Hand-over after Tuesday's visit. The customer supplies conveyor modules to builders of assembly lines, who fit them in pallet conveyors. They need a pneumatic stopper cylinder with a roller lever, 50 mm bore and 30 mm stroke, 3,000 a year. It holds a pallet until the controller releases it, then drops beneath it.

**Pallets**
- Up to 200 kg at 15 m/min, stopped softly. Lighter ones run too, so fitters must be able to set the braking on the line.
- The conveyor keeps running under a waiting pallet, with a friction of about 0.1.
- Some arrive askew and push on one side only. Allow for a 250 N knock across the conveyor.
- A pallet that rolls back must pass without damage.
- Up to six a minute, two shifts.

**Air and signal**
- 0.5 MPa as a rule, 1.0 MPa at most. Fittings are G 1/8 or R 1/8, and both hoses come from upstream.
- If the air fails, the stopper must come up and stay up.
- The controller wants a 24 V DC three-wire NPN signal when it is up. The terminal box is within 0.8 m.

**Fixing and room**
- Two cross rails with four M8 threads, 56 mm apart across the conveyor and 95 mm along it. The gap between the rails is 75 mm, centred between the threads.
- Pallet undersides run 96 to 102 mm above the rails' top.
- At most 85 mm wide and 135 mm long in any position, without hose fittings, and 110 mm deep below the rails' top.
- At most 2.1 kg, since one fitter holds it in place while starting the screws.

**Surroundings**
- -5 to 60 °C, dust and dripping coolant.

We make it as usual: our own turning, milling, grinding, sheet-metal work and assembly, with foundries, forges, moulders, spring makers, platers and standard-part dealers within reach.

## Design

### What a 200 kg pallet does to the stopper

All heights are above the rails' top.

- Moving energy: ½ × 200 × 0.25² = 6.3 J.
- Conveyor push: 0.1 × 200 × 9.81 = 196 N. Over 18 mm of braking it adds 3.5 J, so 9.8 J in all.
- Mean force at the rollers: 9.8 / 0.018 = 545 N. I take 800 N as the peak, and put all of it on one roller for a skewed pallet.

### Where the braking sits

| Choice | Taken | Rejected, and why |
|---|---|---|
| Braking | Upright damper in the hollow rod, pressed by the lever's heel | Level damper behind the roller: its body stands above the pallets' underside, and a pallet rolling back hits it |
| Raising | Air, with a spring under the piston | Spring alone: about 18 N is left after weight and seal drag, so a dirty wiper could hold the head down |
| Keeping the head square | Separate guide rod | Flat or keyway on the piston rod: the round seal would leak there |
| Body | Two aluminium castings | Iron: the castings are most of a fixed body of about 0.94 kg, and iron is 2.7 times as heavy, so the whole stopper would pass 2.1 kg |

### Lever, heel and damper

The roller axis is 36 mm from the pivot. At rest the lever leans 30° upstream, so the rollers travel 36 × sin 30° = 18 mm to upright. The heel centre is 14 mm behind the pivot and pushes the plunger down 7.1 mm.

The bought damper takes 12 J over 8 mm, so 12 × 7.1 / 8 = 10.6 J over the stroke used. At the peak it carries 800 × 36 / 14 = 2,060 N. A round heel on a flat plunger keeps that push within 1 mm of the damper's axis. Upright, the lever's flat sole rests on the damper's hardened cap, so a waiting pallet does not load the oil.

The pivot carries √(800² + 2,060²) = 2,210 N. Over the 5 mm of each bush that the web backs, that is 2,210 / (2 × 8 × 5) = 28 MPa. A skewed pallet raises one bush to about 41 MPa, so I buy fibre-reinforced polyamide rated at 80.

A torsion spring round the pivot holds the heel on the plunger and lets a pallet rolling back fold the lever down.

### Getting under the pallet and back up

With the lever upright, the rollers' top is at 119.5 mm raised and 89.5 mm lowered. The lowest pallet runs at 96 mm. Raised and leaning, the roller axis is at 104.7 mm, above the edge of the highest pallet.

At 0.5 MPa the piston lifts with 1,963 mm² × 0.5 = 982 N. The ring around the 32 mm rod pulls down with 1,159 × 0.5 = 580 N.

Releasing the heaviest pallet is the hard case. Its push acts 110 mm above the rod bush, and the piston's guide ring is 41 mm below the bush's top. The side loads are 196 × 110 / 41 = 526 N at the ring and 722 N at the bush. At a friction of 0.15 they cost 187 N. With 61 N of spring and about 35 N of seal drag, less 8 N of weight, the need is about 275 N.

The lifting spring has 2.2 mm wire, seven active coils and a rate of 1.3 N/mm. It gives 61 N raised and 99 N lowered. Nitrile pads end the stroke both ways.

### Keeping the head square

A skewed pallet twists the head with 800 × 14 = 11.2 N·m. The guide rod, 28 mm behind the axis, takes 11,200 / 28 = 400 N. The eye that slides on it is oblong, so the rod takes twist and none of the pallet's push. A 250 N knock at the leaning rollers gives 250 × 31 / 28 = 277 N, which is less.

### Air through the flange

Both ports are in the flange's front edge, 16 mm apart. The right one feeds the room above the piston. The left one leads through an O-ring joint into the barrel's corner and under the piston. Pressed steel balls close the drillings. The port threads are parallel Rp 1/8 in a milled pad: an R 1/8 fitting seals in the thread, a G 1/8 fitting on the pad.

The flange has a well for the lowered head. A collar lifts the wiper off its floor, and two 4 mm holes drain it into the gap between the rails.

### Materials and processes at 3,000 a year

| Pieces | Material | Process and what it asks |
|---|---|---|
| Barrel, flange | A356, as cast | Gravity die casting: draft, and stock on machined faces. Barrel bore honed and hard-anodised, flange painted |
| Piston, magnet spacer, bottom plate | 6061-T6 | Turned; non-magnetic round the magnet |
| Piston rod | C45 | Turned, ground, hard-chromed; the sliding face is unbroken |
| Guide rod | 42CrMo4 | Turned, ground, hard-chromed |
| Rod bush | Phosphor bronze | Turned from cored bar, pressed in |
| Holder, lever | 42CrMo4 | Investment cast, bores reamed in line |
| Pivot pin | C45 | Turned, grooved for clips |
| Roller pin | 42CrMo4, quenched and tempered | Turned from tempered bar, which is slower, and grooved for clips; baked after zinc plating |
| Rollers | Acetal | Turned from rod |
| Springs | Spring steel | Coiled |
| Switch bracket | Stainless 304 | Laser-cut and folded |
| End pads | Nitrile | Die-cut from sheet |

Bought: damper, seals, guide ring, ring magnet, switch, lever bushes, balls, circlip, clips, screws, nuts, washers and port plugs.

### Signal lead

A potted magnetic switch lies against the barrel's tube and reads the piston's magnet at the top of the stroke. Its 1 m lead runs to the terminal box. A tab on the bracket takes a pull on the lead.

### Assembly and changing the damper

1. Press the balls into the barrel. Fit bottom plate and circlip from below, and drop in the lifting spring.
2. Stack pad, spacer, magnet and piston on the rod, tighten the nut, and ease the piston into the barrel.
3. Lower the finished flange over the rod and fit four M5 screws.
4. Screw on the holder, press in the guide rod through its eye, and lock the holder.
5. Fit damper, lever, pivot pin and switch.

On the conveyor, slackening the damper's screw and taking one clip off the pivot pin frees the lever and the damper under it. The same screw is slackened to turn the damper and set the braking.

### Verdict against the brief

| Target | Verdict |
|---|---|
| 50 mm bore, 30 mm stroke | Met |
| 200 kg at 15 m/min | To be tested: 9.8 J against 10.6 J, 8 % in hand |
| Braking set on the line | Met by turning the damper; range for light pallets to be tested |
| Push on one side | To be tested: marking of the acetal treads. The roller pin holds: it sees 290 MPa with the push at mid-tread, and 800 × 11 / 20.7 = 425 MPa if a pallet bears on the tread's outer edge. C45 yields at about 340 and would bend there; the pin's quenched and tempered 42CrMo4 yields at about 900 |
| 250 N knock | To be tested: the twist puts 277 N on a guide rod sized for 400, but its eye has only 0.06 mm of play to each side, so the rod also takes part of the sideways push; work out that share, and the boss's stress under it, before release |
| Pallet rolling back | Met: the folded lever's heel reaches 94.2 mm, 1.8 mm under the lowest pallet |
| Release at 0.5 MPa | Met: 580 N against about 275 |
| 1.0 MPa | Met: barrel tube 1.0 × 26 / 3.5 = 7.4 MPa at its upper end, against a yield of 95 |
| Up when air fails | To be tested cold and with a dirty wiper: 61 N against about 43. If the head sticks, the lifting spring must be stronger |
| Signal, lead, fittings, fixing | Met: 24 V three-wire NPN switch, 1 m of lead against 0.8, 1/8 ports facing upstream, four 9 mm holes at 56 × 95 mm, and 3 mm or more between barrel and rails |
| Pallet height 96 to 102 mm | Met: 6.5 mm clear when lowered, 2.7 mm of overlap at the roller axis when raised |
| 85 × 135 × 110 mm | Met: 76 wide over the switch, 119 long with the lever folded, 94 deep |
| 2.1 kg | Met by estimate: the pieces add up to about 1.8 kg, and I allow 1.85 |
| Six a minute, two shifts | To be tested over 5,760 stops a day; the damper's maker must confirm 360 × 9.8 = 3,530 J an hour |
| -5 to 60 °C, dust, coolant | To be tested; seals are nitrile and the well drains |

Weak spots still open:

- The lifting spring has an estimated fatigue factor of only 1.09, unpeened. It must be shot-peened and the factor worked out again.
- The pressed bush strains the flange to an estimated 84 MPa, against a yield of 95. The tightest fit and -5 °C, where aluminium shrinks more than bronze, must still go into that sum; past 95, the press must be eased.
- At 0.2 MPa the down force is 232 N, too little to release the heaviest pallet. That takes 275 / 1,159 = 0.24 MPa; the customer has yet to say whether the air drops lower.

Not accepted without a guard: the closing head can trap a finger, so the conveyor's guard must cover it. Fitters reach past that guard to set the braking, so its opening must trip the conveyor's stop circuit, which vents the air and leaves only the spring, holding the head up. Guard and trip are the line builder's to fit: a fitting sheet packed with each stopper must demand both before the air is connected. That sheet isn't among the pieces yet, and the customer must still confirm that the builders will fit both.

design.py (build123d, millimetres) builds the pieces and their assembly, and ends with product, the parts list, where each made piece names the folder of its shop programs. Its other words: bodies: what moves as one, the first standing still; joins: how the copies of a body hold; joints: a tree, each at 0 in the pose drawn; holds_by: the pair that keeps a setting, or hand, or load; flexible: thin and springy; stops: copies that meet at the end of a range; followers: pushed along until they touch; springs: their two ends; cables: drawn only; order: each copy with the way it comes from, and how far; show: about six seconds of the product at work; stands: false if it is held, hung or bolted down; mounted: what a wall, door or bench holds; carries: the load of its use; yearly: how many are made in a year; spec: the ratings, loads, sizes and flows of such a product; drives: what moves each axis; tools: tool points with their payload. Part 1 of 2:

FILE: design.py
"""Pneumatic stopper cylinder with a damped twin-roller lever: 50 mm bore, 30 mm stroke, double acting with a lifting spring."""
from math import acos, asin, atan2, cos, degrees, hypot, radians, sin, tan

from build123d import *


# Cylinder
BORE, STROKE, ROD_D = 50, 30, 32
RUN, SLIP, TIGHT = 0.05, 0.04, 0.08  # on the diameter: running play, locating play, interference
LEAD, BREAK = 0.5, 0.3  # lead-in chamfers, large and small
DRAFT, CORE_DRAFT = 1.5, 3
SEAT_D, SEAT_GROOVE_D, SEAT_GROOVE_W = 52, 49, 2.65  # both end covers, for O-rings 49 x 2
COVER_R = (SEAT_D - 0.08) / 2  # with room for the anodising
RAMP, RAMP_L = 0.9, 2.5  # 20 degree lead-ins, whose mouths are wider than the largest O-ring
PAD_T = 3

# Barrel
BARREL_W, BARREL_H, BEVEL, BEVEL_R = 64, 84, 5.5, 2
TUBE_R = 29.5
POCKET_W, POCKET_Z, POCKET_DEEP = 40, (26, 80), 7
POCKET_STEP, SPARE_SCREW = (11, 42), (-17, 33.5)  # a boss in the pocket's corner, tapped M3 for a second switch
PANEL = [(-15, -6), (16, -6), (14, 60), (-9, 60), (-10.5, 7), (-15, 6)]  # the front recess goes round the air passage
REAR_PANEL = [(-16, -6), (16, -6), (14, 60), (-14, 60)]
PANEL_DEEP = 2
CIRCLIP_Z, CIRCLIP_T, CIRCLIP_GROOVE_D, CIRCLIP_GROOVE_W = 4.5, 2, 55, 2.15  # DIN 472 52 x 2, with the standard's edge margin
BOLT_AT = [(sx * 24, sy * 24) for sx in (-1, 1) for sy in (-1, 1)]  # M5
BOLT_TAP, BOLT_DRILL = 10, 11.5
PASSAGE_X, PASSAGE_Y, PASSAGE_D, PASSAGE_DEEP = -16, -26.7, 5.4, 41.5  # the air passage's upper half
FOOT_AT, FOOT_D, FOOT_DEEP = (-18.5, -25.5), 5.7, 43.5  # its lower half overlaps the upper one, and passes behind the seat of the cross hole's ball
AIR_D, CROSS_Z, CROSS_DEEP, CROSS_RISE = 3, 12.5, 16, 10
CROSS_WAY = (0, cos(radians(CROSS_RISE)), sin(radians(CROSS_RISE)))  # the cross hole rises, and opens above the bottom plate's O-ring
BALL_D, BALL_SEAT_D, BALL_SUNK = 4, 3.94, 2.4  # the seat is that of an undersize 5/32 reamer
BALL_SEAT_DEEP = BALL_SUNK + 1.5
FOOT_BALL_D, FOOT_SEAT_D, FOOT_SEAT_DEEP = 6, 5.97, 9.5  # closes the passage's lower end

# Flange, with z = 0 on the barrel
NECK_H, FLANGE_T, FLANGE_W, FLANGE_Y, FLANGE_R = 10, 19, 74, (-54, 60), 4
FLANGE_TOP, PARTING = NECK_H + FLANGE_T, NECK_H + FLANGE_T / 2
NOTCH_W, NOTCH_DEEP = 14, 10
WELL_W, WELL_Z, CHANNEL_W, CHANNEL_Y, SHELF_Z = 60, 18, 37, -42, 23
GLAND_D, GLAND_Z = 44, 19  # lifts the wiper off the well's floor, and stays 1.5 under the lowered holder
RIDGE_X, RIDGE_R, RIDGE_H = (23, 34), 42.5, 5.5
BAY_X, BAY_Y = (20, 34.5), (-15, 17)
CORED_Z = 14
CORED = [((-16.5, -9.5, 23, 38), 2), ((9.5, 16.5, 23, 38), 2), ((23, 31, -3, 11), 3.5)]  # x and y from and to, corner radius
DRAIN_AT, DRAIN_D = [(-13, 34.5), (13, 34.5)], 4  # the well drains through its rear pockets, behind the neck
MOUNT_AT = [(sx * 28, y) for sx in (-1, 1) for y in (-45, 50)]
MOUNT_D, MOUNT_CB, MOUNT_CB_DEEP = 9, 14, 5  # for ISO 4762 M8
BOLT_CLEAR, BOLT_CB, BOLT_SEAT_Z = 5.5, 9.5, 11.5
PORT_FACE, PORT_PAD_W = -56, 42  # a raised pad, milled flat
PORT_X, PORT_D, PORT_PITCH, PORT_CORE, PORT_TAP, PORT_DRILL, PORT_SINK = 8, 9.728, 0.907, 8.6, 8, 9.5, 10.5
SIDE_HOLE_Y, SIDE_HOLE_Z, SIDE_HOLE_D, SIDE_HOLE_DEEP = (-26, -10), 21.5, 5, 4
TRIP_Y, TRIP_TAP, TRIP_DRILL = -47, 5, 6.5
DECK_HOLE_X, DECK_HOLE_DEEP = 8.5, 2.5
SPIGOT_H, SPIGOT_GROOVE_Z = 11, -7.5
BUSH_D, BUSH_H, ROD_CLEAR_D, WIPER_CLEAR_D = 36, 20, 33, 36  # the sizes of an ISO 4379 bush
BUSH_TIGHT = 0.07  # 84 MPa in the spigot beside the riser, which the metal bears as cast; a shoulder takes the pad's blows
BUSH_BORE = 32.1  # pressing closes it by 0.05, which leaves 0.08 of play on the chromed rod
ROD_SEAL_D, ROD_SEAL_Z, ROD_SEAL_W = 40, 11.5, 6
# Raising air: a slant from the left port meets the gallery, which leads to the barrel's passage
GALLERY_D, GALLERY_Z, GALLERY_DEEP, JOINT_D, JOINT_SEAT_D, JOINT_SEAT_DEEP = 3.8, 13.5, 28.5, 4.3, 8.5, 1.15
SLANT_ANGLE, SLANT_SHIFT, SLANT_L = 25, 2, 27
TO_GALLERY = Vector(PASSAGE_X + PORT_X, 0, GALLERY_Z - PARTING).normalized()
SLANT_AT = Vector(-PORT_X, PORT_FACE, PARTING) - TO_GALLERY * SLANT_SHIFT
SLANT_WAY = Vector(0, cos(radians(SLANT_ANGLE)), 0) + TO_GALLERY * sin(radians(SLANT_ANGLE))
# Lowering air: straight on from the right port, down a drop beside the rod seal, and through the spigot by a riser that the drop overlaps
FEED_D, FEED_Z, FEED_DEEP = 4.3, 17.8, 33
DROP_AT, DROP_END, DROP_RIB_W, DROP_RIB_Z = (7, -22.8), 3, 9, 24
RISER_AT, RISER_TOP = (6.4, -20.8), 8
GUIDE_Y, GUIDE_D, GUIDE_TIGHT, GUIDE_H = 28, 10, 0.03, 55
GUIDE_BOSS_D, GUIDE_BOSS_Z, GUIDE_FLOOR, GUIDE_PILOT = 17, 26.5, 12, 9.8  # the guide rod is pressed to the floor of a reamed socket

# Bottom plate, piston and rod
PLATE_T, PLATE_GROOVE_Z, PAD_SEAT_Z, PLATE_TOP = 7, 3, 7.5, 12
CUP_D, CUP_Z, PLATE_FLOOR = 37.5, -6, -3.5  # the spring's cup reaches down through the circlip
LOWER_PAD, UPPER_PAD, PAD_STRETCH, PAD_GROOVE_W, PAD_COLLAR_D = (35.5, 45), (25, 40), 1, 3.15, 38
# 61 N raised and 99 N lowered, against a head of 8 N and some 35 N of drag from the greased seals; 470 to 780 MPa in the wire
SPRING_POCKET_D, SPRING_D, SPRING_WIRE, SPRING_COILS, SPRING_FREE = 33, 32, 2.2, 7, 105
PISTON_D, PISTON_H, PISTON_POCKET, PISTON_MOUTH = 49.4, 20, 14, (39, 2.5)  # the mouth takes in the collar that holds the lower pad
AIR_SLOT = (6, 1.5)  # lets the air under the whole piston while this lies on its pad
WEAR_Z, WEAR_W, WEAR_D, WEAR_GROOVE_D = 2.5, 5, 47, 46.9
SEAL_Z, SEAL_W, SEAL_D, SEAL_GROOVE_D = 9.5, 3.15, (41, 50.6), 41.1  # squeezed 7 %, for low friction
MAGNET_D, MAGNET_T, MAGNET_PLAY = (35, 47), 4, 0.2
MAGNET_SEAT_R, MAGNET_SEAT_Z = MAGNET_D[0] / 2 - MAGNET_PLAY, PISTON_H - MAGNET_T - MAGNET_PLAY
SPACER_D, SPACER_T = 49, 3
STUD_D, STUD_PLAIN, STUD_L, STUD_THREAD, STUD_PITCH = 14, 8.5, 24.5, 12, 1.75
STUD_RING_D, STUD_RING_DEEP = 16.4, 2
ROD_SHOULDER, NOSE_D, NOSE_PITCH, NOSE_L = 67, 28, 1.5, 10.5  # five turns, which are stronger than the hollow neck under them
NOSE_RELIEF, STUD_RELIEF = (25.7, 2.5), (9.4, 3)  # diameter, width
DAMPER_D, DAMPER_SEAT, DAMPER_GLAND, DAMPER_BORE = 20, 27, 15, 16.5
# Two blind holes in the pocket's floor keep the damper's metering sleeve still while its body is turned,
# and take the pin mandrel that holds the rod while the piston's nut and the holder are tightened
PEG_AT, PEG_HOLE_D, PEG_HOLE_DEEP, PEG_D, PEG_L = [(-5.5, 0), (5.5, 0)], 6, 6, 5.4, 4
PLUNGER_D, PLUNGER_L, PLUNGER_STROKE, CHAMBER_D, CHAMBER_FLOOR = 8, 36, 8, 11, 7
PLUNGER_STOP_D = 9.5  # the plunger's shoulder lies under the gland, and so sets the lever's lean

# Holder, with z = 0 on its underside
HOLDER_W, HOLDER_FRONT, COLLAR_H = 36, -17.5, 15.5
SINK_D, SINK_H = 32.2, 2.5  # hides the rod's lead-in, so that the wiper stays on the full diameter at the bottom of the stroke
FIELD_X, FIELD_Z, FIELD_T = (-10, 0), (1, 8), 0.3  # a low cast field on the front
PIVOT_Y, PIVOT_H, PIVOT_D, EAR_R, POST_Y = -13, 33, 8, 9, -10.5
SLOT_W, SLOT_Z, BLOCK_Y = 20.6, 23.5, -14.5  # the folded lever stops on the front edge of the fork's floor
CHEEK_BACK, ROOT_W, ROOT_R = -7, 32, 2
LOCK_Z, LOCK_FACE, LOCK_BOSS_D, LOCK_L = 16, -22.5, 12, 18  # the M8 screw locks the damper's setting
SET_Z, SET_FACE, SET_BOSS_D = 10.5, -20.5, 8.5
LUG_R, LUG_Z = 8.5, (7.5, 14)
GUIDE_EYE_W, GUIDE_EYE_RUN = 10.15, 1  # oblong, so that the guide rod takes the head's twist and none of the pallet's push

# Lever, drawn upright about its pivot
LEVER_L, LEAN, FOLD, LEVER_W, WEB_GAP = 36, 30, 68, 18, 8
HUB_R, EYE_R, BRIDGE_Z = 9, 6, (19, 24)
# A round heel on a flat plunger pushes along the damper's axis, within 1 mm of it; upright, the sole behind it lies on the damper's stop cap
HEEL_Y, HEEL_R, SOLE_Z, TOE_Y, TOE_R = 14, 8, -8.5, 20, 2
LEVER_BACK = [(EYE_R, 22), (14, 11), (TOE_Y, 3)]
SPRING_ROOF = [(-7, BRIDGE_Z[0]), (9, -0.5)]
LEVER_BUSH_D, PIVOT_PIN_L, CLIP_GROOVE_W = 10, 44, 0.8
LEVER_BUSH_BORE = 8.12  # as sold: pressing closes it to 8.04, which leaves 0.08 of play on the plated pin
AXLE_D, AXLE_L, ROLLER_BORE = 6, 42, 6.1
ROLLER_D, ROLLER_W, ROLLER_SPAN, ROLLER_HUB, ROLLER_RECESS = 20, 8, 36, (11, 0.8), (12.5, 1)
PIVOT_GROOVE, AXLE_GROOVE = (6, HOLDER_W / 2 + 0.4), (4, 18.75)  # diameter, inner flank: DIN 6799 6 and 4
COIL_R, COIL_WIRE, COIL_PITCH, COIL_TURNS, COIL_LEG, COIL_PRELOAD = 5.25, 1, 1.1, 5, 15, 50

# Switch, tangent to the barrel's tube
SWITCH_ANGLE, SWITCH_Z, SWITCH_W, SWITCH_T, SWITCH_L = 20, 48.5, 12, 9, 26.5
BRACKET_T, BRACKET_R, BRACKET_Z, BRACKET_H, STRAP_W, STRAP_TIP, FOOT_W = 1.2, 1.2, 50, 25, 5, 5, 12
SWITCH_FIELD_T, SWITCH_FIELD_PLAY = 0.8, 0.1  # the case's raised middle lies between the straps, and keys the switch to its bracket
TAB_L, FOOT_RUN = 3.5, 3  # a tab under the switch takes a pull on its lead, and a slot in the foot sets the switching point
SWITCH_SCREW_Y, SWITCH_SCREW_Z, SWITCH_TAP, SWITCH_DRILL, FOOT_HOLE_D = 23.5, 70, 5, 6, 3.4  # M3
STRAP_HALF, TAB_DROP = (SWITCH_W + BRACKET_T) / 2, BRACKET_Z - SWITCH_Z + BRACKET_T / 2
LEAD_D = 3.6

# Heights above the floor, raised
PLATE_AT = CIRCLIP_Z + CIRCLIP_T
ROD_AT = BARREL_H - SPIGOT_H - PAD_T
PISTON_AT = ROD_AT - SPACER_T - PISTON_H
SPRING_AT, SPRING_L = PLATE_AT + PLATE_FLOOR, PISTON_AT + PISTON_POCKET - PLATE_AT - PLATE_FLOOR
HOLDER_AT = ROD_AT + ROD_SHOULDER - SINK_H
PIVOT_AT = HOLDER_AT + PIVOT_H
DAMPER_AT = ROD_AT + DAMPER_SEAT
DAMPER_L = PIVOT_AT + SOLE_Z - DAMPER_AT
PLUNGER_AT = PIVOT_AT + HEEL_Y * sin(radians(LEAN)) + (SOLE_Z + HEEL_R) * cos(radians(LEAN)) - HEEL_R
RETURN_L = PLUNGER_AT - PLUNGER_L - DAMPER_AT - CHAMBER_FLOOR
AXLE_Y, AXLE_AT = PIVOT_Y - LEVER_L * sin(radians(LEAN)), PIVOT_AT + LEVER_L * cos(radians(LEAN))

UP = (Align.CENTER, Align.CENTER, Align.MIN)
CUT = Mode.SUBTRACT


def polar(r, angle, about=(0, 0)):
    return about[0] + r * cos(radians(angle)), about[1] + r * sin(radians(angle))


def outline(points, radius=0):
    with BuildSketch() as sketch:
        with BuildLine():
            Polyline(*points, close=True)
        make_face()
        if radius:
            fillet(sketch.vertices(), radius)
    face = sketch.face()
    return face if face.normal_at().Z > 0 else -face


def half_section(points, radius=0):
    """(radius, z) points as a face to revolve about z."""
    return Plane.XZ * outline(points, radius)


def span(u0, u1, v0, v1):
    return [(u0, v0), (u1, v0), (u1, v1), (u0, v1)]


def disc(d):
    with BuildSketch() as sketch:
        Circle(d / 2)
    return sketch.sketch


def ring(inner, outer, z, height):
    with BuildPart() as part:
        revolve(half_section(span(inner / 2, outer / 2, z, z + height)), Axis.Z)
    return part.part


def drafted(sketch, height, angle, edge=0):
    """A boss or core that narrows away from its sketch, upward or downward, with its far edge rounded."""
    with BuildPart() as part:
        extrude(sketch, abs(height), dir=(0, 0, 1))
        draft([f for f in part.faces() if abs(f.normal_at().Z) < 0.5], Plane.XY, angle)
        if edge:
            fillet(part.edges().group_by(Axis.Z)[-1], edge)
        if height < 0:
            mirror(about=Plane.XY, mode=Mode.REPLACE)
    return part.part


def drilling(at, along, *steps, point=0.3, sink=0):
    """A stepped hole, (diameter, depth) from the mouth inward, that ends in a 118 degree point or flat; sink is its countersink's diameter."""
    z = (sink - steps[0][0]) / 2 if sink else -1
    points = [(0, 0), (sink / 2, 0)] if sink else [(0, z)]
    for d, depth in steps:
        points += [(d / 2, z), (d / 2, depth)]
        z = depth
    with BuildPart() as part:
        revolve(half_section(points + [(0, z + point * d)]), Axis.Z)
    return Plane(at, z_dir=along).location * part.part


def hex_socket(flats, top, depth):
    with BuildPart() as part:
        with BuildSketch(Plane.XY.offset(top)):
            RegularPolygon(flats / 2, 6, major_radius=False)
        extrude(amount=-depth)
    return part.part


def barrel_corners(grow=0):
    a, b = BARREL_W / 2 + grow, BARREL_W / 2 - BEVEL + grow * tan(radians(22.5))
    return [(a, -b), (a, b), (b, a), (-b, a), (-a, b), (-a, -b), (-b, -a), (b, -a)]


# Turned profiles, (radius, z)
BARREL_BORE = [(SEAT_D / 2 + RAMP, 0), (SEAT_D / 2, RAMP_L), (SEAT_D / 2, PLATE_AT + PLATE_T + 0.1), (BORE / 2, PLATE_AT + PLATE_T + 0.1),
               (BORE / 2, BARREL_H - SPIGOT_H - 3), (SEAT_D / 2, BARREL_H - SPIGOT_H), (SEAT_D / 2, BARREL_H - RAMP_L), (SEAT_D / 2 + RAMP, BARREL_H)]
RING_RAMP = [(SEAT_D / 2 + RAMP, CIRCLIP_Z + CIRCLIP_GROOVE_W), (SEAT_D / 2, CIRCLIP_Z + CIRCLIP_GROOVE_W + RAMP_L)]  # leads the O-ring out of the circlip's groove
SPIGOT = [(COVER_R - LEAD, -SPIGOT_H), (COVER_R, 1.5 - SPIGOT_H), (COVER_R, 0)]
FLANGE_BORE = [(BUSH_D / 2 + 0.3, -SPIGOT_H), (BUSH_D / 2, 1 - SPIGOT_H), (BUSH_D / 2, BUSH_H - SPIGOT_H), (ROD_CLEAR_D / 2, BUSH_H - SPIGOT_H), (ROD_CLEAR_D / 2, GLAND_Z + 1)]
PLATE_UNDER = [(CUP_D / 2 - LEAD, CUP_Z), (CUP_D / 2, CUP_Z + LEAD), (CUP_D / 2, 0), (COVER_R - 0.2, 0)]
PLATE_OUT = [(COVER_R, 0.2), (COVER_R, PLATE_T - LEAD), (COVER_R - 0.3, PLATE_T), (LOWER_PAD[1] / 2, PLATE_T), (LOWER_PAD[1] / 2, PAD_SEAT_Z),
             (PAD_COLLAR_D / 2, PAD_SEAT_Z), (PAD_COLLAR_D / 2, PLATE_TOP - LEAD), (PAD_COLLAR_D / 2 - LEAD, PLATE_TOP)]
PLATE_IN = [(SPRING_POCKET_D / 2 + LEAD, PLATE_TOP), (SPRING_POCKET_D / 2, PLATE_TOP - LEAD), (SPRING_POCKET_D / 2, PLATE_FLOOR)]
BUSH_R = (BUSH_D + BUSH_TIGHT) / 2
BUSH_OUT = [(BUSH_R, 0), (BUSH_R, BUSH_H - 1.5), (BUSH_R - LEAD, BUSH_H)]
BUSH_IN = [(BUSH_BORE / 2 + BREAK, BUSH_H), (BUSH_BORE / 2, BUSH_H - BREAK), (BUSH_BORE / 2, LEAD), (BUSH_BORE / 2 + LEAD, 0)]
PISTON_OUT = [(PISTON_D / 2 - LEAD, 0), (PISTON_D / 2, LEAD), (PISTON_D / 2, MAGNET_SEAT_Z), (MAGNET_SEAT_R, MAGNET_SEAT_Z),
              (MAGNET_SEAT_R, PISTON_H - LEAD), (MAGNET_SEAT_R - LEAD, PISTON_H)]
PISTON_IN = [(STUD_RING_D / 2, PISTON_H), (STUD_RING_D / 2, PISTON_H - STUD_RING_DEEP), (STUD_D / 2, PISTON_H - STUD_RING_DEEP), (STUD_D / 2, PISTON_POCKET),
             (SPRING_POCKET_D / 2, PISTON_POCKET), (SPRING_POCKET_D / 2, PISTON_MOUTH[1] + LEAD), (SPRING_POCKET_D / 2 + LEAD, PISTON_MOUTH[1]),
             (PISTON_MOUTH[0] / 2, PISTON_MOUTH[1]), (PISTON_MOUTH[0] / 2, BREAK), (PISTON_MOUTH[0] / 2 + BREAK, 0)]
ROD_TOP = ROD_SHOULDER + NOSE_L
ROD_STUD = [(STUD_THREAD / 2 - 1.2, -STUD_L), (STUD_THREAD / 2, 1.2 - STUD_L), (STUD_THREAD / 2, -STUD_PLAIN), ((STUD_D - SLIP) / 2 - LEAD, -STUD_PLAIN),
            ((STUD_D - SLIP) / 2, 1.5 - STUD_PLAIN), ((STUD_D - SLIP) / 2, 0), (UPPER_PAD[0] / 2, 0), (UPPER_PAD[0] / 2, PAD_T), ((ROD_D - RUN) / 2, PAD_T)]
ROD_NOSE = [((ROD_D - RUN) / 2, ROD_SHOULDER - 1.5), ((ROD_D - RUN) / 2 - LEAD, ROD_SHOULDER), (NOSE_D / 2, ROD_SHOULDER), (NOSE_D / 2, ROD_TOP - 1), (NOSE_D / 2 - 1, ROD_TOP)]
ROD_POCKET = [(DAMPER_D / 2 + LEAD, ROD_TOP), (DAMPER_D / 2, ROD_TOP - LEAD), (DAMPER_D / 2, DAMPER_SEAT)]
GUIDE_R = (GUIDE_D + GUIDE_TIGHT) / 2
GUIDE_OUT = [(GUIDE_R - LEAD, 0), (GUIDE_R, 1), (GUIDE_R, GUIDE_H - LEAD), (GUIDE_R - LEAD, GUIDE_H)]
ROLLER_OUT = [(ROLLER_HUB[0] / 2, -ROLLER_HUB[1]), (ROLLER_HUB[0] / 2, 0), (ROLLER_D / 2 - LEAD, 0), (ROLLER_D / 2, LEAD), (ROLLER_D / 2, ROLLER_W - LEAD), (ROLLER_D / 2 - LEAD, ROLLER_W)]
ROLLER_IN = [(ROLLER_RECESS[0] / 2, ROLLER_W), (ROLLER_RECESS[0] / 2, ROLLER_W - ROLLER_RECESS[1]), (ROLLER_BORE / 2, ROLLER_W - ROLLER_RECESS[1]), (ROLLER_BORE / 2, -ROLLER_HUB[1])]


# ---------------------------------------------------------------- the fixed body
def barrel_casting(stock=0):
    """The barrel's cast outside, with stock on both ends."""
    side, (low, high) = POCKET_W / 2, POCKET_Z
    rim = [(-side, low), (POCKET_STEP[0], low), POCKET_STEP, (side, POCKET_STEP[1]), (side, high), (-side, high)]
    with BuildPart() as pocket:
        add(Plane.YZ.offset(BARREL_W / 2) * drafted(outline(rim, 3), -POCKET_DEEP - 1, CORE_DRAFT))
        with BuildSketch() as floor:
            Rectangle(BARREL_W - 2 * POCKET_DEEP, BARREL_W)
            Circle(TUBE_R)
            fillet([v for v in floor.vertices() if 1 < abs(v.Y) < POCKET_W / 2], 2)
        extrude(amount=BARREL_H, mode=CUT)
        walls = [f for f in pocket.faces() if abs(f.normal_at().X) < 0.1]
        fillet([e for f in walls for e in f.edges() if e.bounding_box().max.X < TUBE_R + 1], 1.5)
    with BuildPart() as part:
        extrude(Plane.XY.offset(-stock) * outline(barrel_corners(), BEVEL_R), BARREL_H + 2 * stock)
        with PolarLocations(0, 2):
            add(pocket.part, mode=CUT)
        add(Plane.XZ.offset(BARREL_W / 2) * drafted(outline(PANEL, 2.5), -PANEL_DEEP, 20, 1), mode=CUT)
        add(Plane.XZ.offset(-BARREL_W / 2) * drafted(outline(REAR_PANEL, 2.5), PANEL_DEEP, 20, 1), mode=CUT)
    return part.part


def make_barrel():
    with BuildPart() as part:
        add(barrel_casting())
        revolve(half_section([(0, 0), *BARREL_BORE, (0, BARREL_H)]), Axis.Z, mode=CUT)
        add(ring(BORE, CIRCLIP_GROOVE_D, CIRCLIP_Z, CIRCLIP_GROOVE_W), mode=CUT)
        revolve(half_section([(0, RING_RAMP[0][1]), *RING_RAMP, (0, RING_RAMP[1][1])]), Axis.Z, mode=CUT)
        for at in BOLT_AT:
            add(drilling((*at, BARREL_H), (0, 0, -1), (5, BOLT_TAP), (4.2, BOLT_DRILL)), mode=CUT)
        add(drilling((*FOOT_AT, 0), (0, 0, 1), (FOOT_SEAT_D, FOOT_SEAT_DEEP), (FOOT_D, FOOT_DEEP)), mode=CUT)
        add(drilling((PASSAGE_X, PASSAGE_Y, BARREL_H), (0, 0, -1), (PASSAGE_D, PASSAGE_DEEP)), mode=CUT)
        add(drilling((PASSAGE_X, -BARREL_W / 2, CROSS_Z), CROSS_WAY, (BALL_SEAT_D, BALL_SEAT_DEEP), (AIR_D, CROSS_DEEP)), mode=CUT)
        for at in ((SWITCH_SCREW_Y, SWITCH_SCREW_Z), SPARE_SCREW):
            add(drilling((-BARREL_W / 2, *at), (1, 0, 0), (3, SWITCH_TAP), (2.5, SWITCH_DRILL)), mode=CUT)
    return part.part


def flange_casting(stock=0):
    """The flange's cast plate with its ridges and well, with stock on the mounting face and on the ports' pad."""
    (front, rear), side, pad, top = FLANGE_Y, FLANGE_W / 2, PORT_PAD_W / 2, FLANGE_TOP + RIDGE_H + 0.5
    with BuildSketch() as plan:
        add(outline(span(-side, side, front, rear), FLANGE_R))
        add(outline(span(-NOTCH_W / 2, NOTCH_W / 2, rear - NOTCH_DEEP, rear + 5), 3), mode=CUT)
        fillet([v for v in plan.vertices().group_by(Axis.Y)[-1] if abs(v.X) < NOTCH_W], 2)
        add(outline([(-pad - 1, front), (-pad + 1, PORT_FACE - 1.5), (pad - 1, PORT_FACE - 1.5), (pad + 1, front)]))
        fillet([v for v in plan.vertices() if v.Y < front + 0.1 and abs(v.X) < pad + 2], 1.6)
    with BuildSketch() as ridges:
        Circle(RIDGE_R)
        Rectangle(2 * RIDGE_X[1], 2 * RIDGE_R + 2, mode=Mode.INTERSECT)
        Rectangle(2 * RIDGE_X[0], 2 * RIDGE_R + 2, mode=CUT)
        fillet(ridges.vertices(), 1.5)
    with BuildSketch() as well:
        RectangleRounded(WELL_W, WELL_W, 6)
    foot = DROP_RIB_W / 2 + 1.5
    with BuildSketch() as rib:  # over the lowering air's drillings
        SlotCenterPoint((DROP_AT[0], (DROP_AT[1] + CHANNEL_Y) / 2), DROP_AT, DROP_RIB_W)
    with BuildPart() as part:
        add(Pos(Z=PARTING) * drafted(plan.sketch, FLANGE_T / 2, DRAFT, 1))
        add(Pos(Z=PARTING) * drafted(plan.sketch, -FLANGE_T / 2 - stock, DRAFT))
        for ridge in ridges.faces():
            add(Pos(Z=FLANGE_TOP) * drafted(ridge, RIDGE_H, CORE_DRAFT, 0.6))
        deck = part.faces().filter_by(Plane.XY).sort_by(Axis.Z)[1]
        fillet([e for root in deck.inner_wires() for e in root.edges()], 1.5)
        add(Pos(Z=top) * drafted(well.sketch, WELL_Z - top, 2, 1), mode=CUT)
        add(Pos(Z=top) * drafted(outline(span(*BAY_X, *BAY_Y), 2), WELL_Z - top, 2, 1), mode=CUT)
        add(Pos(Z=top) * drafted(outline(span(BAY_X[0], side + 5, BAY_Y[0] - 1, BAY_Y[1] + 1)), FLANGE_TOP - top, CORE_DRAFT), mode=CUT)
        add(Pos(Z=top) * drafted(outline(span(-CHANNEL_W / 2, CHANNEL_W / 2, CHANNEL_Y, rear + 10), 4), SHELF_Z - top, CORE_DRAFT, 1), mode=CUT)
        # Cored pockets beside the guide rod's boss, and one in the bay
        for limits, radius in CORED:
            add(Pos(Z=SHELF_Z + 1) * drafted(outline(span(*limits), radius), CORED_Z - SHELF_Z - 1, CORE_DRAFT, 1), mode=CUT)
        add(Pos(Z=WELL_Z) * drafted(disc(GLAND_D), GLAND_Z - WELL_Z, 30))
        add(Pos(0, GUIDE_Y, WELL_Z) * drafted(disc(GUIDE_BOSS_D), GUIDE_BOSS_Z - WELL_Z, 2, 0.6))
        add(Pos(Z=WELL_Z) * drafted(rib.sketch, DROP_RIB_Z - WELL_Z, 2, 0.6))
        add(Pos(Z=WELL_Z) * drafted(outline(span(DROP_AT[0] - foot, DROP_AT[0] + foot, -WELL_W / 2 - 2, -ROD_SEAL_D / 2 + 1), 3), 1.5, 45))  # blends the rib into the floor
    return part.part


def make_flange():
    with BuildPart() as part:
        add(flange_casting())
        split(bisect_by=Plane.XZ.offset(-PORT_FACE), keep=Keep.BOTTOM)
        extrude(outline(barrel_corners(), BEVEL_R), NECK_H)
        revolve(half_section([(0, -SPIGOT_H), *SPIGOT, (0, 0)]), Axis.Z)
        add(ring(SEAT_GROOVE_D, SEAT_D + 2, SPIGOT_GROOVE_Z, SEAT_GROOVE_W), mode=CUT)
        revolve(half_section([(0, -SPIGOT_H), *FLANGE_BORE, (0, GLAND_Z + 1)]), Axis.Z, mode=CUT)
        add(ring(ROD_D, ROD_SEAL_D, ROD_SEAL_Z, ROD_SEAL_W), mode=CUT)
        add(ring(ROD_D, WIPER_CLEAR_D, ROD_SEAL_Z + ROD_SEAL_W, 3), mode=CUT)
        with Locations(*[(*at, FLANGE_TOP) for at in MOUNT_AT]):
            CounterBoreHole(MOUNT_D / 2, MOUNT_CB / 2, MOUNT_CB_DEEP)
        with Locations(*[(*at, WELL_Z) for at in BOLT_AT]):
            CounterBoreHole(BOLT_CLEAR / 2, BOLT_CB / 2, WELL_Z - BOLT_SEAT_Z)
        socket = GUIDE_BOSS_Z - GUIDE_FLOOR
        add(drilling((0, GUIDE_Y, GUIDE_BOSS_Z), (0, 0, -1), (GUIDE_D, socket - LEAD), (GUIDE_PILOT, socket), point=0, sink=GUIDE_D + 2 * BREAK), mode=CUT)
        for at in DRAIN_AT:
            add(drilling((*at, NECK_H), (0, 0, 1), (DRAIN_D, CORED_Z + 1 - NECK_H)), mode=CUT)
        add(drilling((DECK_HOLE_X, TRIP_Y, FLANGE_TOP), (0, 0, -1), (SIDE_HOLE_D, DECK_HOLE_DEEP), point=0), mode=CUT)
        add(drilling((0, TRIP_Y, FLANGE_TOP), (0, 0, -1), (4, TRIP_TAP), (3.3, TRIP_DRILL)), mode=CUT)
        for y in SIDE_HOLE_Y:
            add(drilling((-FLANGE_W / 2, y, SIDE_HOLE_Z), (1, 0, 0), (SIDE_HOLE_D, SIDE_HOLE_DEEP)), mode=CUT)
        # Air: the left port raises, the right port lowers
        for x in (-PORT_X, PORT_X):
            add(drilling((x, PORT_FACE, PARTING), (0, 1, 0), (PORT_D, PORT_TAP), (PORT_CORE, PORT_DRILL), sink=PORT_SINK), mode=CUT)
        add(drilling(SLANT_AT, SLANT_WAY, (GALLERY_D, SLANT_L)), mode=CUT)
        add(drilling((PASSAGE_X, PORT_FACE, GALLERY_Z), (0, 1, 0), (BALL_SEAT_D, BALL_SEAT_DEEP), (GALLERY_D, GALLERY_DEEP)), mode=CUT)
        add(drilling((PASSAGE_X, PASSAGE_Y, 0), (0, 0, 1), (JOINT_SEAT_D, JOINT_SEAT_DEEP), (JOINT_D, GALLERY_Z + 1)), mode=CUT)
        add(drilling((DROP_AT[0], PORT_FACE, FEED_Z), (0, 1, 0), (FEED_D, FEED_DEEP), point=0), mode=CUT)
        add(drilling((*DROP_AT, DROP_RIB_Z), (0, 0, -1), (BALL_SEAT_D, BALL_SEAT_DEEP), (GALLERY_D, DROP_RIB_Z - DROP_END)), mode=CUT)
        add(drilling((*RISER_AT, -SPIGOT_H), (0, 0, 1), (AIR_D, SPIGOT_H + RISER_TOP)), mode=CUT)
    return part.part


def make_rod_bush():
    with BuildPart() as part:
        revolve(half_section(BUSH_OUT + BUSH_IN), Axis.Z)
    return part.part


def make_bottom_plate():
    with BuildPart() as part:
        revolve(half_section([(0, CUP_Z), *PLATE_UNDER, *PLATE_OUT, *PLATE_IN, (0, PLATE_FLOOR)]), Axis.Z)
        add(ring(SEAT_GROOVE_D, SEAT_D + 2, PLATE_GROOVE_Z, SEAT_GROOVE_W), mode=CUT)
        # The pad's whole thickness lies in this groove, under the collar
        add(ring(LOWER_PAD[0], SEAT_D, PAD_SEAT_Z, PAD_GROOVE_W), mode=CUT)
    return part.part


def flat_ring(inner, outer, thickness):
    with BuildPart() as part:
        with BuildSketch():
            Circle(outer / 2)
            Circle(inner / 2, mode=CUT)
        extrude(amount=thickness)
    return part.part


def make_lower_pad():
    return flat_ring(LOWER_PAD[0] - PAD_STRETCH, LOWER_PAD[1], PAD_T)


def make_upper_pad():
    return flat_ring(UPPER_PAD[0] - PAD_STRETCH, UPPER_PAD[1], PAD_T)


def make_lifting_spring():
    return flat_ring(SPRING_D - 2 * SPRING_WIRE, SPRING_D, SPRING_L)


def make_guide_rod():
    with BuildPart() as part:
        revolve(half_section([(0, 0), *GUIDE_OUT, (0, GUIDE_H)]), Axis.Z)
    return part.part


# ---------------------------------------------------------------- the lifting group
def make_piston():
    with BuildPart() as part:
        revolve(half_section(PISTON_OUT + PISTON_IN), Axis.Z)
        add(ring(WEAR_GROOVE_D, BORE, WEAR_Z, WEAR_W), mode=CUT)
        add(ring(SEAL_GROOVE_D, BORE, SEAL_Z, SEAL_W), mode=CUT)
        Box(BORE, *AIR_SLOT, align=UP, mode=CUT)
    return part.part


def make_magnet_spacer():
    with BuildPart() as part:
        add(flat_ring(STUD_D, SPACER_D, SPACER_T))
        chamfer(part.edges().group_by(Axis.Z)[-1], LEAD)
    return part.part


def make_piston_rod():
    with BuildPart() as part:
        revolve(half_section([(0, -STUD_L), *ROD_STUD, *ROD_NOSE, *ROD_POCKET, (0, DAMPER_SEAT)]), Axis.Z)
        add(ring(STUD_RELIEF[0], STUD_D, -STUD_PLAIN - STUD_RELIEF[1], STUD_RELIEF[1]), mode=CUT)
        add(ring(NOSE_RELIEF[0], ROD_D, ROD_SHOULDER, NOSE_RELIEF[1]), mode=CUT)
        for at in PEG_AT:
            add(drilling((*at, DAMPER_SEAT), (0, 0, -1), (PEG_HOLE_D, PEG_HOLE_DEEP)), mode=CUT)
    return part.part


def holder_casting(stock=0):
    """The holder without its holes, with stock in the fork."""
    pivot, foot = (PIVOT_Y, PIVOT_H), (HOLDER_FRONT, 0)
    to_foot = degrees(atan2(-PIVOT_H, HOLDER_FRONT - PIVOT_Y))
    tangent = polar(EAR_R, to_foot - degrees(acos(EAR_R / hypot(PIVOT_H, HOLDER_FRONT - PIVOT_Y))), pivot)
    with BuildPart() as damper_way:
        extrude(Plane.XY.offset(COLLAR_H) * outline(span(1 - SLOT_W / 2, SLOT_W / 2 - 1, BLOCK_Y, 0), 2), 30)
        fillet(damper_way.edges().group_by(Axis.Z)[0], 0.8)
    with BuildPart() as part:
        with BuildSketch(Plane.YZ) as cheek:
            add(outline([foot, (CHEEK_BACK, 0), (CHEEK_BACK, 6), (POST_Y, COLLAR_H), (POST_Y, PIVOT_H), tangent]))
            with Locations(pivot):
                Circle(EAR_R)
            fillet([v for v in cheek.vertices() if abs(v.X - POST_Y) < 0.01 and v.Y > SLOT_Z], 2)
        extrude(amount=HOLDER_W / 2, both=True)
        fillet([e for side in (0, -1) for e in part.edges().group_by(Axis.X)[side] if e.center().Z > 0], 0.5)
        with BuildSketch(Plane((0, *foot), x_dir=(1, 0, 0), z_dir=(0, -tangent[1], tangent[0] - foot[0]))):
            add(outline(span(*FIELD_X, *FIELD_Z)))
        extrude(amount=FIELD_T)
        with BuildSketch():
            Circle(HOLDER_W / 2)
            add(outline(span(-HOLDER_W, HOLDER_W, -HOLDER_W, BLOCK_Y)), mode=CUT)
        extrude(amount=COLLAR_H)
        with BuildSketch(Plane.YZ):  # the posts' roots run into the collar
            add(outline(span(BLOCK_Y, POST_Y + ROOT_R, 0, COLLAR_H + ROOT_R)))
            add(outline(span(BLOCK_Y, CHEEK_BACK, 0, COLLAR_H)))
            with Locations((POST_Y + ROOT_R, COLLAR_H + ROOT_R)):
                Circle(ROOT_R, mode=CUT)
        extrude(amount=ROOT_W / 2, both=True)
        with BuildSketch(Plane.XY.offset(LUG_Z[0])):
            SlotCenterPoint((0, GUIDE_Y / 2), (0, GUIDE_Y), 2 * LUG_R)
        extrude(amount=LUG_Z[1] - LUG_Z[0])
        fillet([e for e in part.edges() if 0 < e.center().Z < COLLAR_H and 0 < e.center().Y < HOLDER_W / 2 + 0.1 and abs(e.center().X) < LUG_R + 1], 1)
        with BuildSketch(Plane.XZ.offset(-LOCK_FACE)):
            with Locations((0, LOCK_Z)):
                Circle(LOCK_BOSS_D / 2)
        extrude(amount=-5)
        fillet([e for e in part.edges(Select.LAST) if e.geom_type == GeomType.ELLIPSE], 0.8)
        with BuildSketch(Plane.YZ.offset(SET_FACE)):
            with Locations((0, SET_Z)):
                Circle(SET_BOSS_D / 2)
        extrude(amount=5)
        slot = SLOT_W / 2 - stock
        extrude(Plane.XY.offset(SLOT_Z + stock) * outline(span(-slot, slot, -30, 0)), 30, mode=CUT)
        add(damper_way.part, mode=CUT)
    return part.part


def make_holder():
    with BuildPart() as part:
        add(holder_casting())
        Cylinder(NOSE_D / 2, COLLAR_H + 1, align=UP, mode=CUT)
        Cylinder(SINK_D / 2, SINK_H, align=UP, mode=CUT)
        with BuildSketch():
            with Locations((0, GUIDE_Y)):
                SlotCenterToCenter(GUIDE_EYE_RUN, GUIDE_EYE_W, rotation=90)
        extrude(amount=COLLAR_H, mode=CUT)
        chamfer(part.edges(Select.LAST).group_by(Axis.Z)[-1], LEAD)
        with Locations(Plane((-HOLDER_W / 2, PIVOT_Y, PIVOT_H), z_dir=(-1, 0, 0))):
            CounterSinkHole(PIVOT_D / 2, PIVOT_D / 2 + BREAK, counter_sink_angle=90)
        add(drilling((0, LOCK_FACE, LOCK_Z), (0, 1, 0), (8, 10)), mode=CUT)
        add(drilling((SET_FACE, 0, SET_Z), (1, 0, 0), (4, 9)), mode=CUT)
    return part.part


def grooved_pin(d, length, groove):
    with BuildPart() as part:
        Cylinder((d - RUN) / 2, length)
        chamfer(part.edges().filter_by(GeomType.CIRCLE), LEAD)
        for z in (groove[1], -groove[1] - CLIP_GROOVE_W):
            add(ring(groove[0], d + 1, z, CLIP_GROOVE_W), mode=CUT)
    return part.part


def make_pivot_pin():
    return grooved_pin(PIVOT_D, PIVOT_PIN_L, PIVOT_GROOVE)


# ---------------------------------------------------------------- the lever
def lever_gaps():
    """The rooms between the webs: the spring's pocket, and the gap above the bridge."""
    rooms = []
    for points in ([(-30, BRIDGE_Z[0]), *SPRING_ROOF, (SPRING_ROOF[1][0], -15), (-30, -15)], span(-15, 15, BRIDGE_Z[1], 60)):
        with BuildPart() as room:
            extrude(Plane.YZ * outline(points, 2), WEB_GAP / 2, both=True)
            fillet([e for side in (0, -1) for e in room.edges().group_by(Axis.X)[side]], 0.8)
        rooms.append(room.part)
    return rooms


def lever_casting():
    eye, normal = (0, LEVER_L), 180 - degrees(asin((HUB_R - EYE_R) / LEVER_L))
    with BuildPart() as part:
        with BuildSketch(Plane.YZ) as web:
            with BuildLine():
                Polyline((HEEL_Y - HEEL_R, SOLE_Z + HEEL_R), polar(HUB_R, normal), polar(EYE_R, normal, eye), (EYE_R, LEVER_L), *LEVER_BACK, (TOE_Y, SOLE_Z), (HEEL_Y, SOLE_Z))
                CenterArc((HEEL_Y, SOLE_Z + HEEL_R), HEEL_R, 180, 90)
            make_face()
            fillet([v for v in web.vertices() if (round(v.X, 1), round(v.Y, 1)) in LEVER_BACK], 6)
            fillet(web.vertices().sort_by_distance((TOE_Y, SOLE_Z))[0], TOE_R)
            with Locations(Rot(Z=90)):
                Circle(HUB_R)
            with Locations(eye):
                Circle(EYE_R)
            fillet(web.vertices().sort_by_distance(polar(HUB_R, -35))[0], 0.8)
        extrude(amount=LEVER_W / 2, both=True)
        add(lever_gaps(), mode=CUT)
    return part.part


def make_lever():
    with BuildPart() as part:
        add(lever_casting())
        for z, d in ((0, LEVER_BUSH_D), (LEVER_L, AXLE_D)):
            with Locations(*[Plane((side * LEVER_W / 2, 0, z), z_dir=(side, 0, 0)) for side in (-1, 1)]):
                CounterSinkHole(d / 2, d / 2 + BREAK, counter_sink_angle=90)
    return part.part


def make_roller_pin():
    return grooved_pin(AXLE_D, AXLE_L, AXLE_GROOVE)


def make_roller():
    with BuildPart() as part:
        revolve(half_section(ROLLER_OUT + ROLLER_IN), Axis.Z)
    return part.part


# The torsion spring's lower leg stands on the fork's floor, its upper one presses the roof of the lever's pocket
COIL_FOOT = (-7, SLOT_Z - PIVOT_H + 0.45)
COIL_FOOT_L = (hypot(*COIL_FOOT) ** 2 - COIL_R ** 2) ** 0.5
COIL_FROM = degrees(atan2(COIL_FOOT[1], COIL_FOOT[0]) + atan2(COIL_FOOT_L, COIL_R))
ROOF_NORMAL = degrees(atan2(SPRING_ROOF[1][0] - SPRING_ROOF[0][0], SPRING_ROOF[0][1] - SPRING_ROOF[1][1]))
ROOF_GAP = sum(a * b for a, b in zip(SPRING_ROOF[0], polar(1, ROOF_NORMAL))) - COIL_WIRE / 2
COIL_TO = LEAN + ROOF_NORMAL + degrees(acos(ROOF_GAP / hypot(COIL_R, COIL_LEG)) - atan2(COIL_LEG, COIL_R))
COIL_SWEEP = 360 * COIL_TURNS + COIL_TO - COIL_FROM
COIL_H = COIL_PITCH * COIL_SWEEP / 360
COIL_TIP = polar(COIL_LEG, COIL_TO + 90, polar(COIL_R, COIL_TO))


def make_torsion_spring():
    with BuildPart() as part:
        with BuildLine() as path:
            coil = Rot(Z=COIL_TO) * Helix(COIL_PITCH, COIL_H, COIL_R, center=(0, 0, -COIL_H / 2), lefthand=True, mode=Mode.PRIVATE).edge()
            leg = Line((*COIL_TIP, -COIL_H / 2), coil @ 0)
            add([coil.trim(k / 12, (k + 1) / 12) for k in range(12)])
            Line(coil @ 1, (*COIL_FOOT, COIL_H / 2))
        with BuildSketch(Plane(leg @ 0, z_dir=leg % 0)):
            Circle(COIL_WIRE / 2)
        sweep(path=path.wire(), transition=Transition.TRANSFORMED)
    return part.part


# ---------------------------------------------------------------- the switch
def on_switch(radial, across):
    """A point in plan, so far from the cylinder's axis through the switch, and so far to the front of that line."""
    return polar(across, 270 + SWITCH_ANGLE, polar(radial, 180 + SWITCH_ANGLE))


def bracket_line():
    """The middle of the strip in plan: foot, spine, strap, tip."""
    x, half, out = -(BARREL_W + BRACKET_T) / 2, STRAP_HALF, TUBE_R + SWITCH_T + BRACKET_T / 2
    knee = (-x - half * sin(radians(SWITCH_ANGLE))) / cos(radians(SWITCH_ANGLE))
    return [(x, SWITCH_SCREW_Y + 4.5), on_switch(knee, -half), on_switch(out, -half), on_switch(out, half), on_switch(out - STRAP_TIP, half)]


SPINE = (TUBE_R + 4.2, TUBE_R + SWITCH_T - 1.3)  # its edges, from the cylinder's axis: both stay clear of the bends


def make_switch_bracket():
    with BuildPart() as part:
        with BuildSketch():
            with BuildLine():
                FilletPolyline(*bracket_line(), radius=BRACKET_R + BRACKET_T / 2)
            trace(line_width=BRACKET_T)
        extrude(amount=BRACKET_H, dir=(0, 0, 1))
        under_foot = [on_switch(r, t) for r, t in span(0, SPINE[0], -60, 0)]
        extrude(outline(under_foot), BRACKET_H - FOOT_W, mode=CUT)
        between_straps = [on_switch(r, t) for r, t in [(SPINE[1], -10), (50, -10), (50, 10), (TUBE_R, 10), (TUBE_R, 0), (SPINE[1], 0)]]
        extrude(Plane.XY.offset(STRAP_W) * outline(between_straps), BRACKET_H - 2 * STRAP_W, mode=CUT)
        with BuildSketch(Plane.YZ.offset(-BARREL_W / 2)):
            with Locations((SWITCH_SCREW_Y, SWITCH_SCREW_Z - BRACKET_Z)):
                SlotCenterToCenter(FOOT_RUN, FOOT_HOLE_D, rotation=90)
        extrude(amount=2 * BRACKET_T, both=True, mode=CUT)
        with BuildSketch(Plane((*on_switch(SPINE[0], -STRAP_HALF), 0), x_dir=(*on_switch(0, 1), 0), z_dir=(*on_switch(1, 0), 0))):
            with BuildLine():
                FilletPolyline((0, 0), (0, -TAB_DROP), (TAB_L, -TAB_DROP), radius=BRACKET_R + BRACKET_T / 2)
            trace(line_width=BRACKET_T)
        extrude(amount=SPINE[1] - SPINE[0], dir=(*on_switch(1, 0), 0))
    return part.part


# ---------------------------------------------------------------- bought parts
def make_switch():
    with BuildPart() as part:
        with BuildSketch():
            RectangleRounded(SWITCH_T, SWITCH_W, 1.5)
        extrude(amount=SWITCH_L)
        chamfer([e for end in (0, -1) for e in part.edges().group_by(Axis.Z)[end]], LEAD)
        with BuildSketch(Plane.YZ.offset(-SWITCH_T / 2)):
            with Locations((0, BRACKET_Z + BRACKET_H / 2 - SWITCH_Z)):
                Rectangle(SWITCH_W - 3, BRACKET_H - 2 * (STRAP_W + SWITCH_FIELD_PLAY))
        extrude(amount=-SWITCH_FIELD_T)
    return part.part


def make_damper_body():
    """Its top is a hardened stop cap, with flutes to turn it by."""
    r, bore, roof = (DAMPER_D - SLIP) / 2, DAMPER_BORE / 2, DAMPER_L - DAMPER_GLAND
    with BuildPart() as part:
        revolve(half_section([(bore, 0), (r - LEAD, 0), (r, LEAD), (r, DAMPER_L - 1), (r - 1, DAMPER_L), (PLUNGER_D / 2, DAMPER_L), (PLUNGER_D / 2, roof), (bore, roof)]), Axis.Z)
        with Locations((0, 0, DAMPER_L - 4)):
            with PolarLocations(r + 0.3, 12):
                Cylinder(1, 4, align=UP, mode=CUT)
    return part.part


def make_damper_sleeve():
    r, roof = (DAMPER_BORE - SLIP) / 2, DAMPER_L - DAMPER_GLAND
    with BuildPart() as part:
        revolve(half_section([(0, 0), (r, 0), (r, 4), (7, 4), (7, roof - 3), (r, roof - 3), (r, roof), (CHAMBER_D / 2, roof), (CHAMBER_D / 2, CHAMBER_FLOOR), (0, CHAMBER_FLOOR)]), Axis.Z)
        with Locations(*[(*at, -PEG_L) for at in PEG_AT]):
            Cylinder(PEG_D / 2, PEG_L, align=UP)
        chamfer(part.edges().group_by(Axis.Z)[0], LEAD)
        for z, d in ((26, 0.8), (27.5, 0.8), (29.5, 0.8), (32, 0.8), (42, 2.5)):  # metering holes, and the way back behind the piston
            add(drilling((8, 0, z), (-1, 0, 0), (d, 4)), mode=CUT)
    return part.part


def make_damper_plunger():
    r, head, stop = (PLUNGER_D - SLIP) / 2, (CHAMBER_D - SLIP) / 2, PLUNGER_STOP_D / 2
    shoulder = DAMPER_AT + DAMPER_L - DAMPER_GLAND - PLUNGER_AT
    with BuildPart() as part:
        revolve(half_section([(0, 0), (0, -PLUNGER_L), (head, -PLUNGER_L), (head, 4 - PLUNGER_L), (stop, 4 - PLUNGER_L),
                              (stop, shoulder), (r, shoulder), (r, -BREAK), (r - BREAK, 0)]), Axis.Z)
    return part.part


def make_rod_seal():
    r, out = ROD_D / 2, ROD_SEAL_D / 2
    with BuildPart() as part:
        revolve(half_section([(r - 0.3, 0.6), (r + 0.9, 0.2), (r + 2, 2.5), (out - 0.9, 0.2), (out + 0.3, 0.6), (out, 4), (out, ROD_SEAL_W),
                              (r + 1.8, ROD_SEAL_W), (r + 0.6, 8), (r - 0.2, 8), (r + 0.2, ROD_SEAL_W), (r + 0.2, 3)]), Axis.Z)
    return part.part


def make_piston_seal():
    with BuildPart() as part:
        revolve(half_section(span(SEAL_D[0] / 2, SEAL_D[1] / 2, -1.2, 1.2), 1.1), Axis.Z)
    return part.part


def make_wear_ring():
    with BuildPart() as part:
        add(flat_ring(WEAR_D, BORE - RUN, WEAR_W - 0.2))
        with Locations((BORE / 2, 0, 0)):
            Box(8, 1.5, 2 * WEAR_W, mode=CUT)
    return part.part


def make_magnet():
    with BuildPart() as part:
        add(flat_ring(*MAGNET_D, MAGNET_T))
        chamfer(part.edges().filter_by(GeomType.CIRCLE), 0.4)
    return part.part


def make_lever_bush():
    r, out = LEVER_BUSH_BORE / 2, (LEVER_BUSH_D + TIGHT) / 2
    with BuildPart() as part:
        revolve(half_section([(r, -5), (out - 0.3, -5), (out, -4.5), (out, 0), (7.5, 0), (7.5, 1), (r, 1)]), Axis.Z)
    return part.part


def make_circlip():
    with BuildPart() as part:
        with BuildSketch():
            Circle(CIRCLIP_GROOVE_D / 2)
            with Locations((1, 0)):
                Circle(23.8, mode=CUT)
            with Locations((22.6, 8), (22.6, -8)):
                Circle(3.2)
                Circle(1.25, mode=CUT)
            with Locations((26, 0)):
                Rectangle(12, 11, mode=CUT)
        extrude(amount=CIRCLIP_T)
    return part.part


def o_ring(bore, cord):
    with BuildPart() as part:
        Torus((bore + cord) / 2, cord / 2)
    return part.part


def steel_ball(d):
    with BuildPart() as part:
        Sphere(d / 2)
    return part.part


def e_clip(groove, outer, thickness):
    with BuildPart() as part:
        with BuildSketch():
            Circle(outer / 2)
            Circle(groove / 2, mode=CUT)
            add(outline([(0, -0.4 * groove), (outer, -0.5 * groove), (outer, 0.5 * groove), (0, 0.4 * groove)]), mode=CUT)
            with Locations(polar(0.4 * groove, 115), polar(0.4 * groove, -115)):
                Circle(0.28 * groove, mode=CUT)
        extrude(amount=thickness)
    return part.part

def nut(d, flats, height):
    with BuildPart() as part:
        with BuildSketch():
            RegularPolygon(flats / 2, 6, major_radius=False)
        extrude(amount=height)
        r, corner = flats / 2 - 0.2, 0.6 * flats
        drop = (corner - r) * tan(radians(30))
        revolve(half_section([(d / 2, 0), (r, 0), (corner, drop), (corner, height - drop), (r, height), (d / 2, height)]), Axis.Z, mode=Mode.INTERSECT)
    return part.part


def set_screw(d, length, key, point=None):
    """With a flat point, or a dog point (diameter, length)."""
    edge = min(0.12 * d, 0.6)
    tip = [(point[0] / 2, -length), (point[0] / 2, point[1] - length)] if point else []
    end = -length + (point[1] if point else 0)
    with BuildPart() as part:
        revolve(half_section([(0, -length), *tip, (d / 2 - edge, end), (d / 2, end + edge), (d / 2, -edge / 2), ((d - edge) / 2, 0), (0, 0)]), Axis.Z)
        add(hex_socket(key, 0, min(0.45 * length, key)), mode=CUT)
    return part.part


def make_flange_screw():
    with BuildPart() as part:
        revolve(half_section([(0, -20), (1.9, -20), (2.5, -19.4), (2.5, 0), (4.25, 0), (4.25, 4.5), (3.85, 5), (0, 5)]), Axis.Z)
        add(hex_socket(4, 5, 2.75), mode=CUT)
    return part.part


def make_switch_screw():
    with BuildPart() as part:
        revolve(half_section([(0, -6), (1.15, -6), (1.5, -5.65), (1.5, 0), (2.8, 0), (2.8, 2.4), (0, 2.4)]), Axis.Z)
        fillet(part.edges().sort_by(Axis.Z)[-1], 1.3)
        with Locations((0, 0, 1)):
            for turn in (0, 90):
                Box(3, 0.7, 2, align=UP, rotation=(0, 0, turn), mode=CUT)
    return part.part


def facing(at, way, x=(0, 0, -1)):
    """A place whose z points that way."""
    return Plane(at, x_dir=x, z_dir=way).location


SIDES = (-1, 1)
FRONT, LEFT = (0, -1, 0), (-1, 0, 0)
FOOT_X = -BARREL_W / 2 - BRACKET_T

if __name__ == "__main__":
    ball, cover_ring, flange_screw, plug = steel_ball(BALL_D), o_ring(SEAT_GROOVE_D, 2), make_flange_screw(), set_screw(PORT_D, 7, 5)
    pivot_clip, roller_clip = e_clip(PIVOT_GROOVE[0], 12, 0.7), e_clip(AXLE_GROOVE[0], 9, 0.7)
    roller, roller_washer = make_roller(), flat_ring(6.4, 12, 1.6)
    lever_bush = make_lever_bush()
    assembly = Compound(children=[
        Location((0, 0, 0)) * make_barrel(),  # Barrel-1
        Location((0, 0, BARREL_H)) * make_flange(),  # Flange-1
        Location((0, 0, BARREL_H - SPIGOT_H)) * make_rod_bush(),  # Rod bush-1
        Location((0, 0, BARREL_H + ROD_SEAL_Z)) * make_rod_seal(),  # Rod seal-1
        Location((0, 0, PLATE_AT)) * make_bottom_plate(),  # Bottom plate-1
        Location((0, 0, PLATE_AT + PAD_SEAT_Z)) * make_lower_pad(),  # Lower pad-1
        Location((0, 0, CIRCLIP_Z)) * make_circlip(),  # Circlip-1
        Location((0, 0, PLATE_AT + PLATE_GROOVE_Z + SEAT_GROOVE_W / 2)) * cover_ring,  # Cover O-ring-1
        Location((0, 0, BARREL_H + SPIGOT_GROOVE_Z + SEAT_GROOVE_W / 2)) * cover_ring,  # Cover O-ring-2
        Location((PASSAGE_X, PASSAGE_Y, BARREL_H + JOINT_SEAT_DEEP / 2)) * o_ring(JOINT_SEAT_D - 3, 1.5),  # Passage O-ring-1
        Location(Vector(PASSAGE_X, -BARREL_W / 2, CROSS_Z) + Vector(CROSS_WAY) * BALL_SUNK) * ball,  # Ball-1
        Location((PASSAGE_X, PORT_FACE + BALL_SUNK, BARREL_H + GALLERY_Z)) * ball,  # Ball-2
        Location((*DROP_AT, BARREL_H + DROP_RIB_Z - BALL_SUNK)) * ball,  # Ball-3
        Location((*FOOT_AT, FOOT_SEAT_DEEP - 1)) * steel_ball(FOOT_BALL_D),  # Foot ball-1
        *[Location((*at, BARREL_H + BOLT_SEAT_Z)) * flange_screw for at in BOLT_AT],  # Flange screw
        *[facing((s * PORT_X, PORT_FACE - 0.5, BARREL_H + PARTING), FRONT) * plug for s in SIDES],  # Port plug
        Location((0, GUIDE_Y, BARREL_H + GUIDE_FLOOR)) * make_guide_rod(),  # Guide rod-1
        Location((0, 0, SPRING_AT)) * make_lifting_spring(),  # Lifting spring-1
        Location((*on_switch(TUBE_R + SWITCH_T / 2, 0), SWITCH_Z), (0, 0, SWITCH_ANGLE)) * make_switch(),  # Switch-1
        Location((0, 0, BRACKET_Z)) * make_switch_bracket(),  # Switch bracket-1
        facing((FOOT_X, SWITCH_SCREW_Y, SWITCH_SCREW_Z), LEFT) * flat_ring(3.2, 7, 0.5),  # Switch washer-1
        facing((FOOT_X - 0.5, SWITCH_SCREW_Y, SWITCH_SCREW_Z), LEFT) * flat_ring(3.1, 6.2, 0.8),  # Lock washer-1
        facing((FOOT_X - 1.3, SWITCH_SCREW_Y, SWITCH_SCREW_Z), LEFT) * make_switch_screw(),  # Switch screw-1
        Location((0, 0, ROD_AT)) * make_piston_rod(),  # Piston rod-1
        Location((0, 0, ROD_AT)) * make_upper_pad(),  # Upper pad-1
        Location((0, 0, ROD_AT - SPACER_T)) * make_magnet_spacer(),  # Magnet spacer-1
        Location((0, 0, PISTON_AT)) * make_piston(),  # Piston-1
        Location((0, 0, PISTON_AT + MAGNET_SEAT_Z)) * make_magnet(),  # Magnet-1
        Location((0, 0, PISTON_AT + PISTON_H - STUD_RING_DEEP / 2)) * o_ring(STUD_D, 1.5),  # Stud O-ring-1
        Location((0, 0, PISTON_AT + SEAL_Z + SEAL_W / 2)) * make_piston_seal(),  # Piston seal-1
        Location((0, 0, PISTON_AT + WEAR_Z + 0.1)) * make_wear_ring(),  # Wear ring-1
        Location((0, 0, PISTON_AT + PISTON_POCKET), (180, 0, 0)) * flat_ring(13, 24, 2.5),  # Piston washer-1
        Location((0, 0, PISTON_AT + PISTON_POCKET - 2.5), (180, 0, 0)) * nut(STUD_THREAD, 18, 10.8),  # Piston nut-1
        Location((0, 0, HOLDER_AT)) * make_holder(),  # Holder-1
        facing((-NOSE_D / 2 - 6, 0, HOLDER_AT + SET_Z), LEFT) * set_screw(4, 6, 2),  # Holder screw-1
        facing((0, (SLIP - DAMPER_D) / 2 - LOCK_L, HOLDER_AT + LOCK_Z), FRONT) * set_screw(8, LOCK_L, 4, (5.5, 4.3)),  # Damper screw-1
        facing((0, LOCK_FACE, HOLDER_AT + LOCK_Z), FRONT, (1, 0, 0)) * nut(8, 13, 4),  # Lock nut-1
        Location((0, 0, DAMPER_AT)) * make_damper_body(),  # Damper body-1
        Location((0, 0, DAMPER_AT)) * make_damper_sleeve(),  # Damper sleeve-1
        Location((0, 0, DAMPER_AT + CHAMBER_FLOOR)) * flat_ring(7, 9, RETURN_L),  # Damper spring-1
        Location((0, 0, DAMPER_AT + 4)) * flat_ring(14, DAMPER_BORE, 20),  # Damper foam-1
        Location((0, 0, PLUNGER_AT)) * make_damper_plunger(),  # Damper plunger-1
        facing((0, PIVOT_Y, PIVOT_AT), (1, 0, 0)) * make_pivot_pin(),  # Pivot pin-1
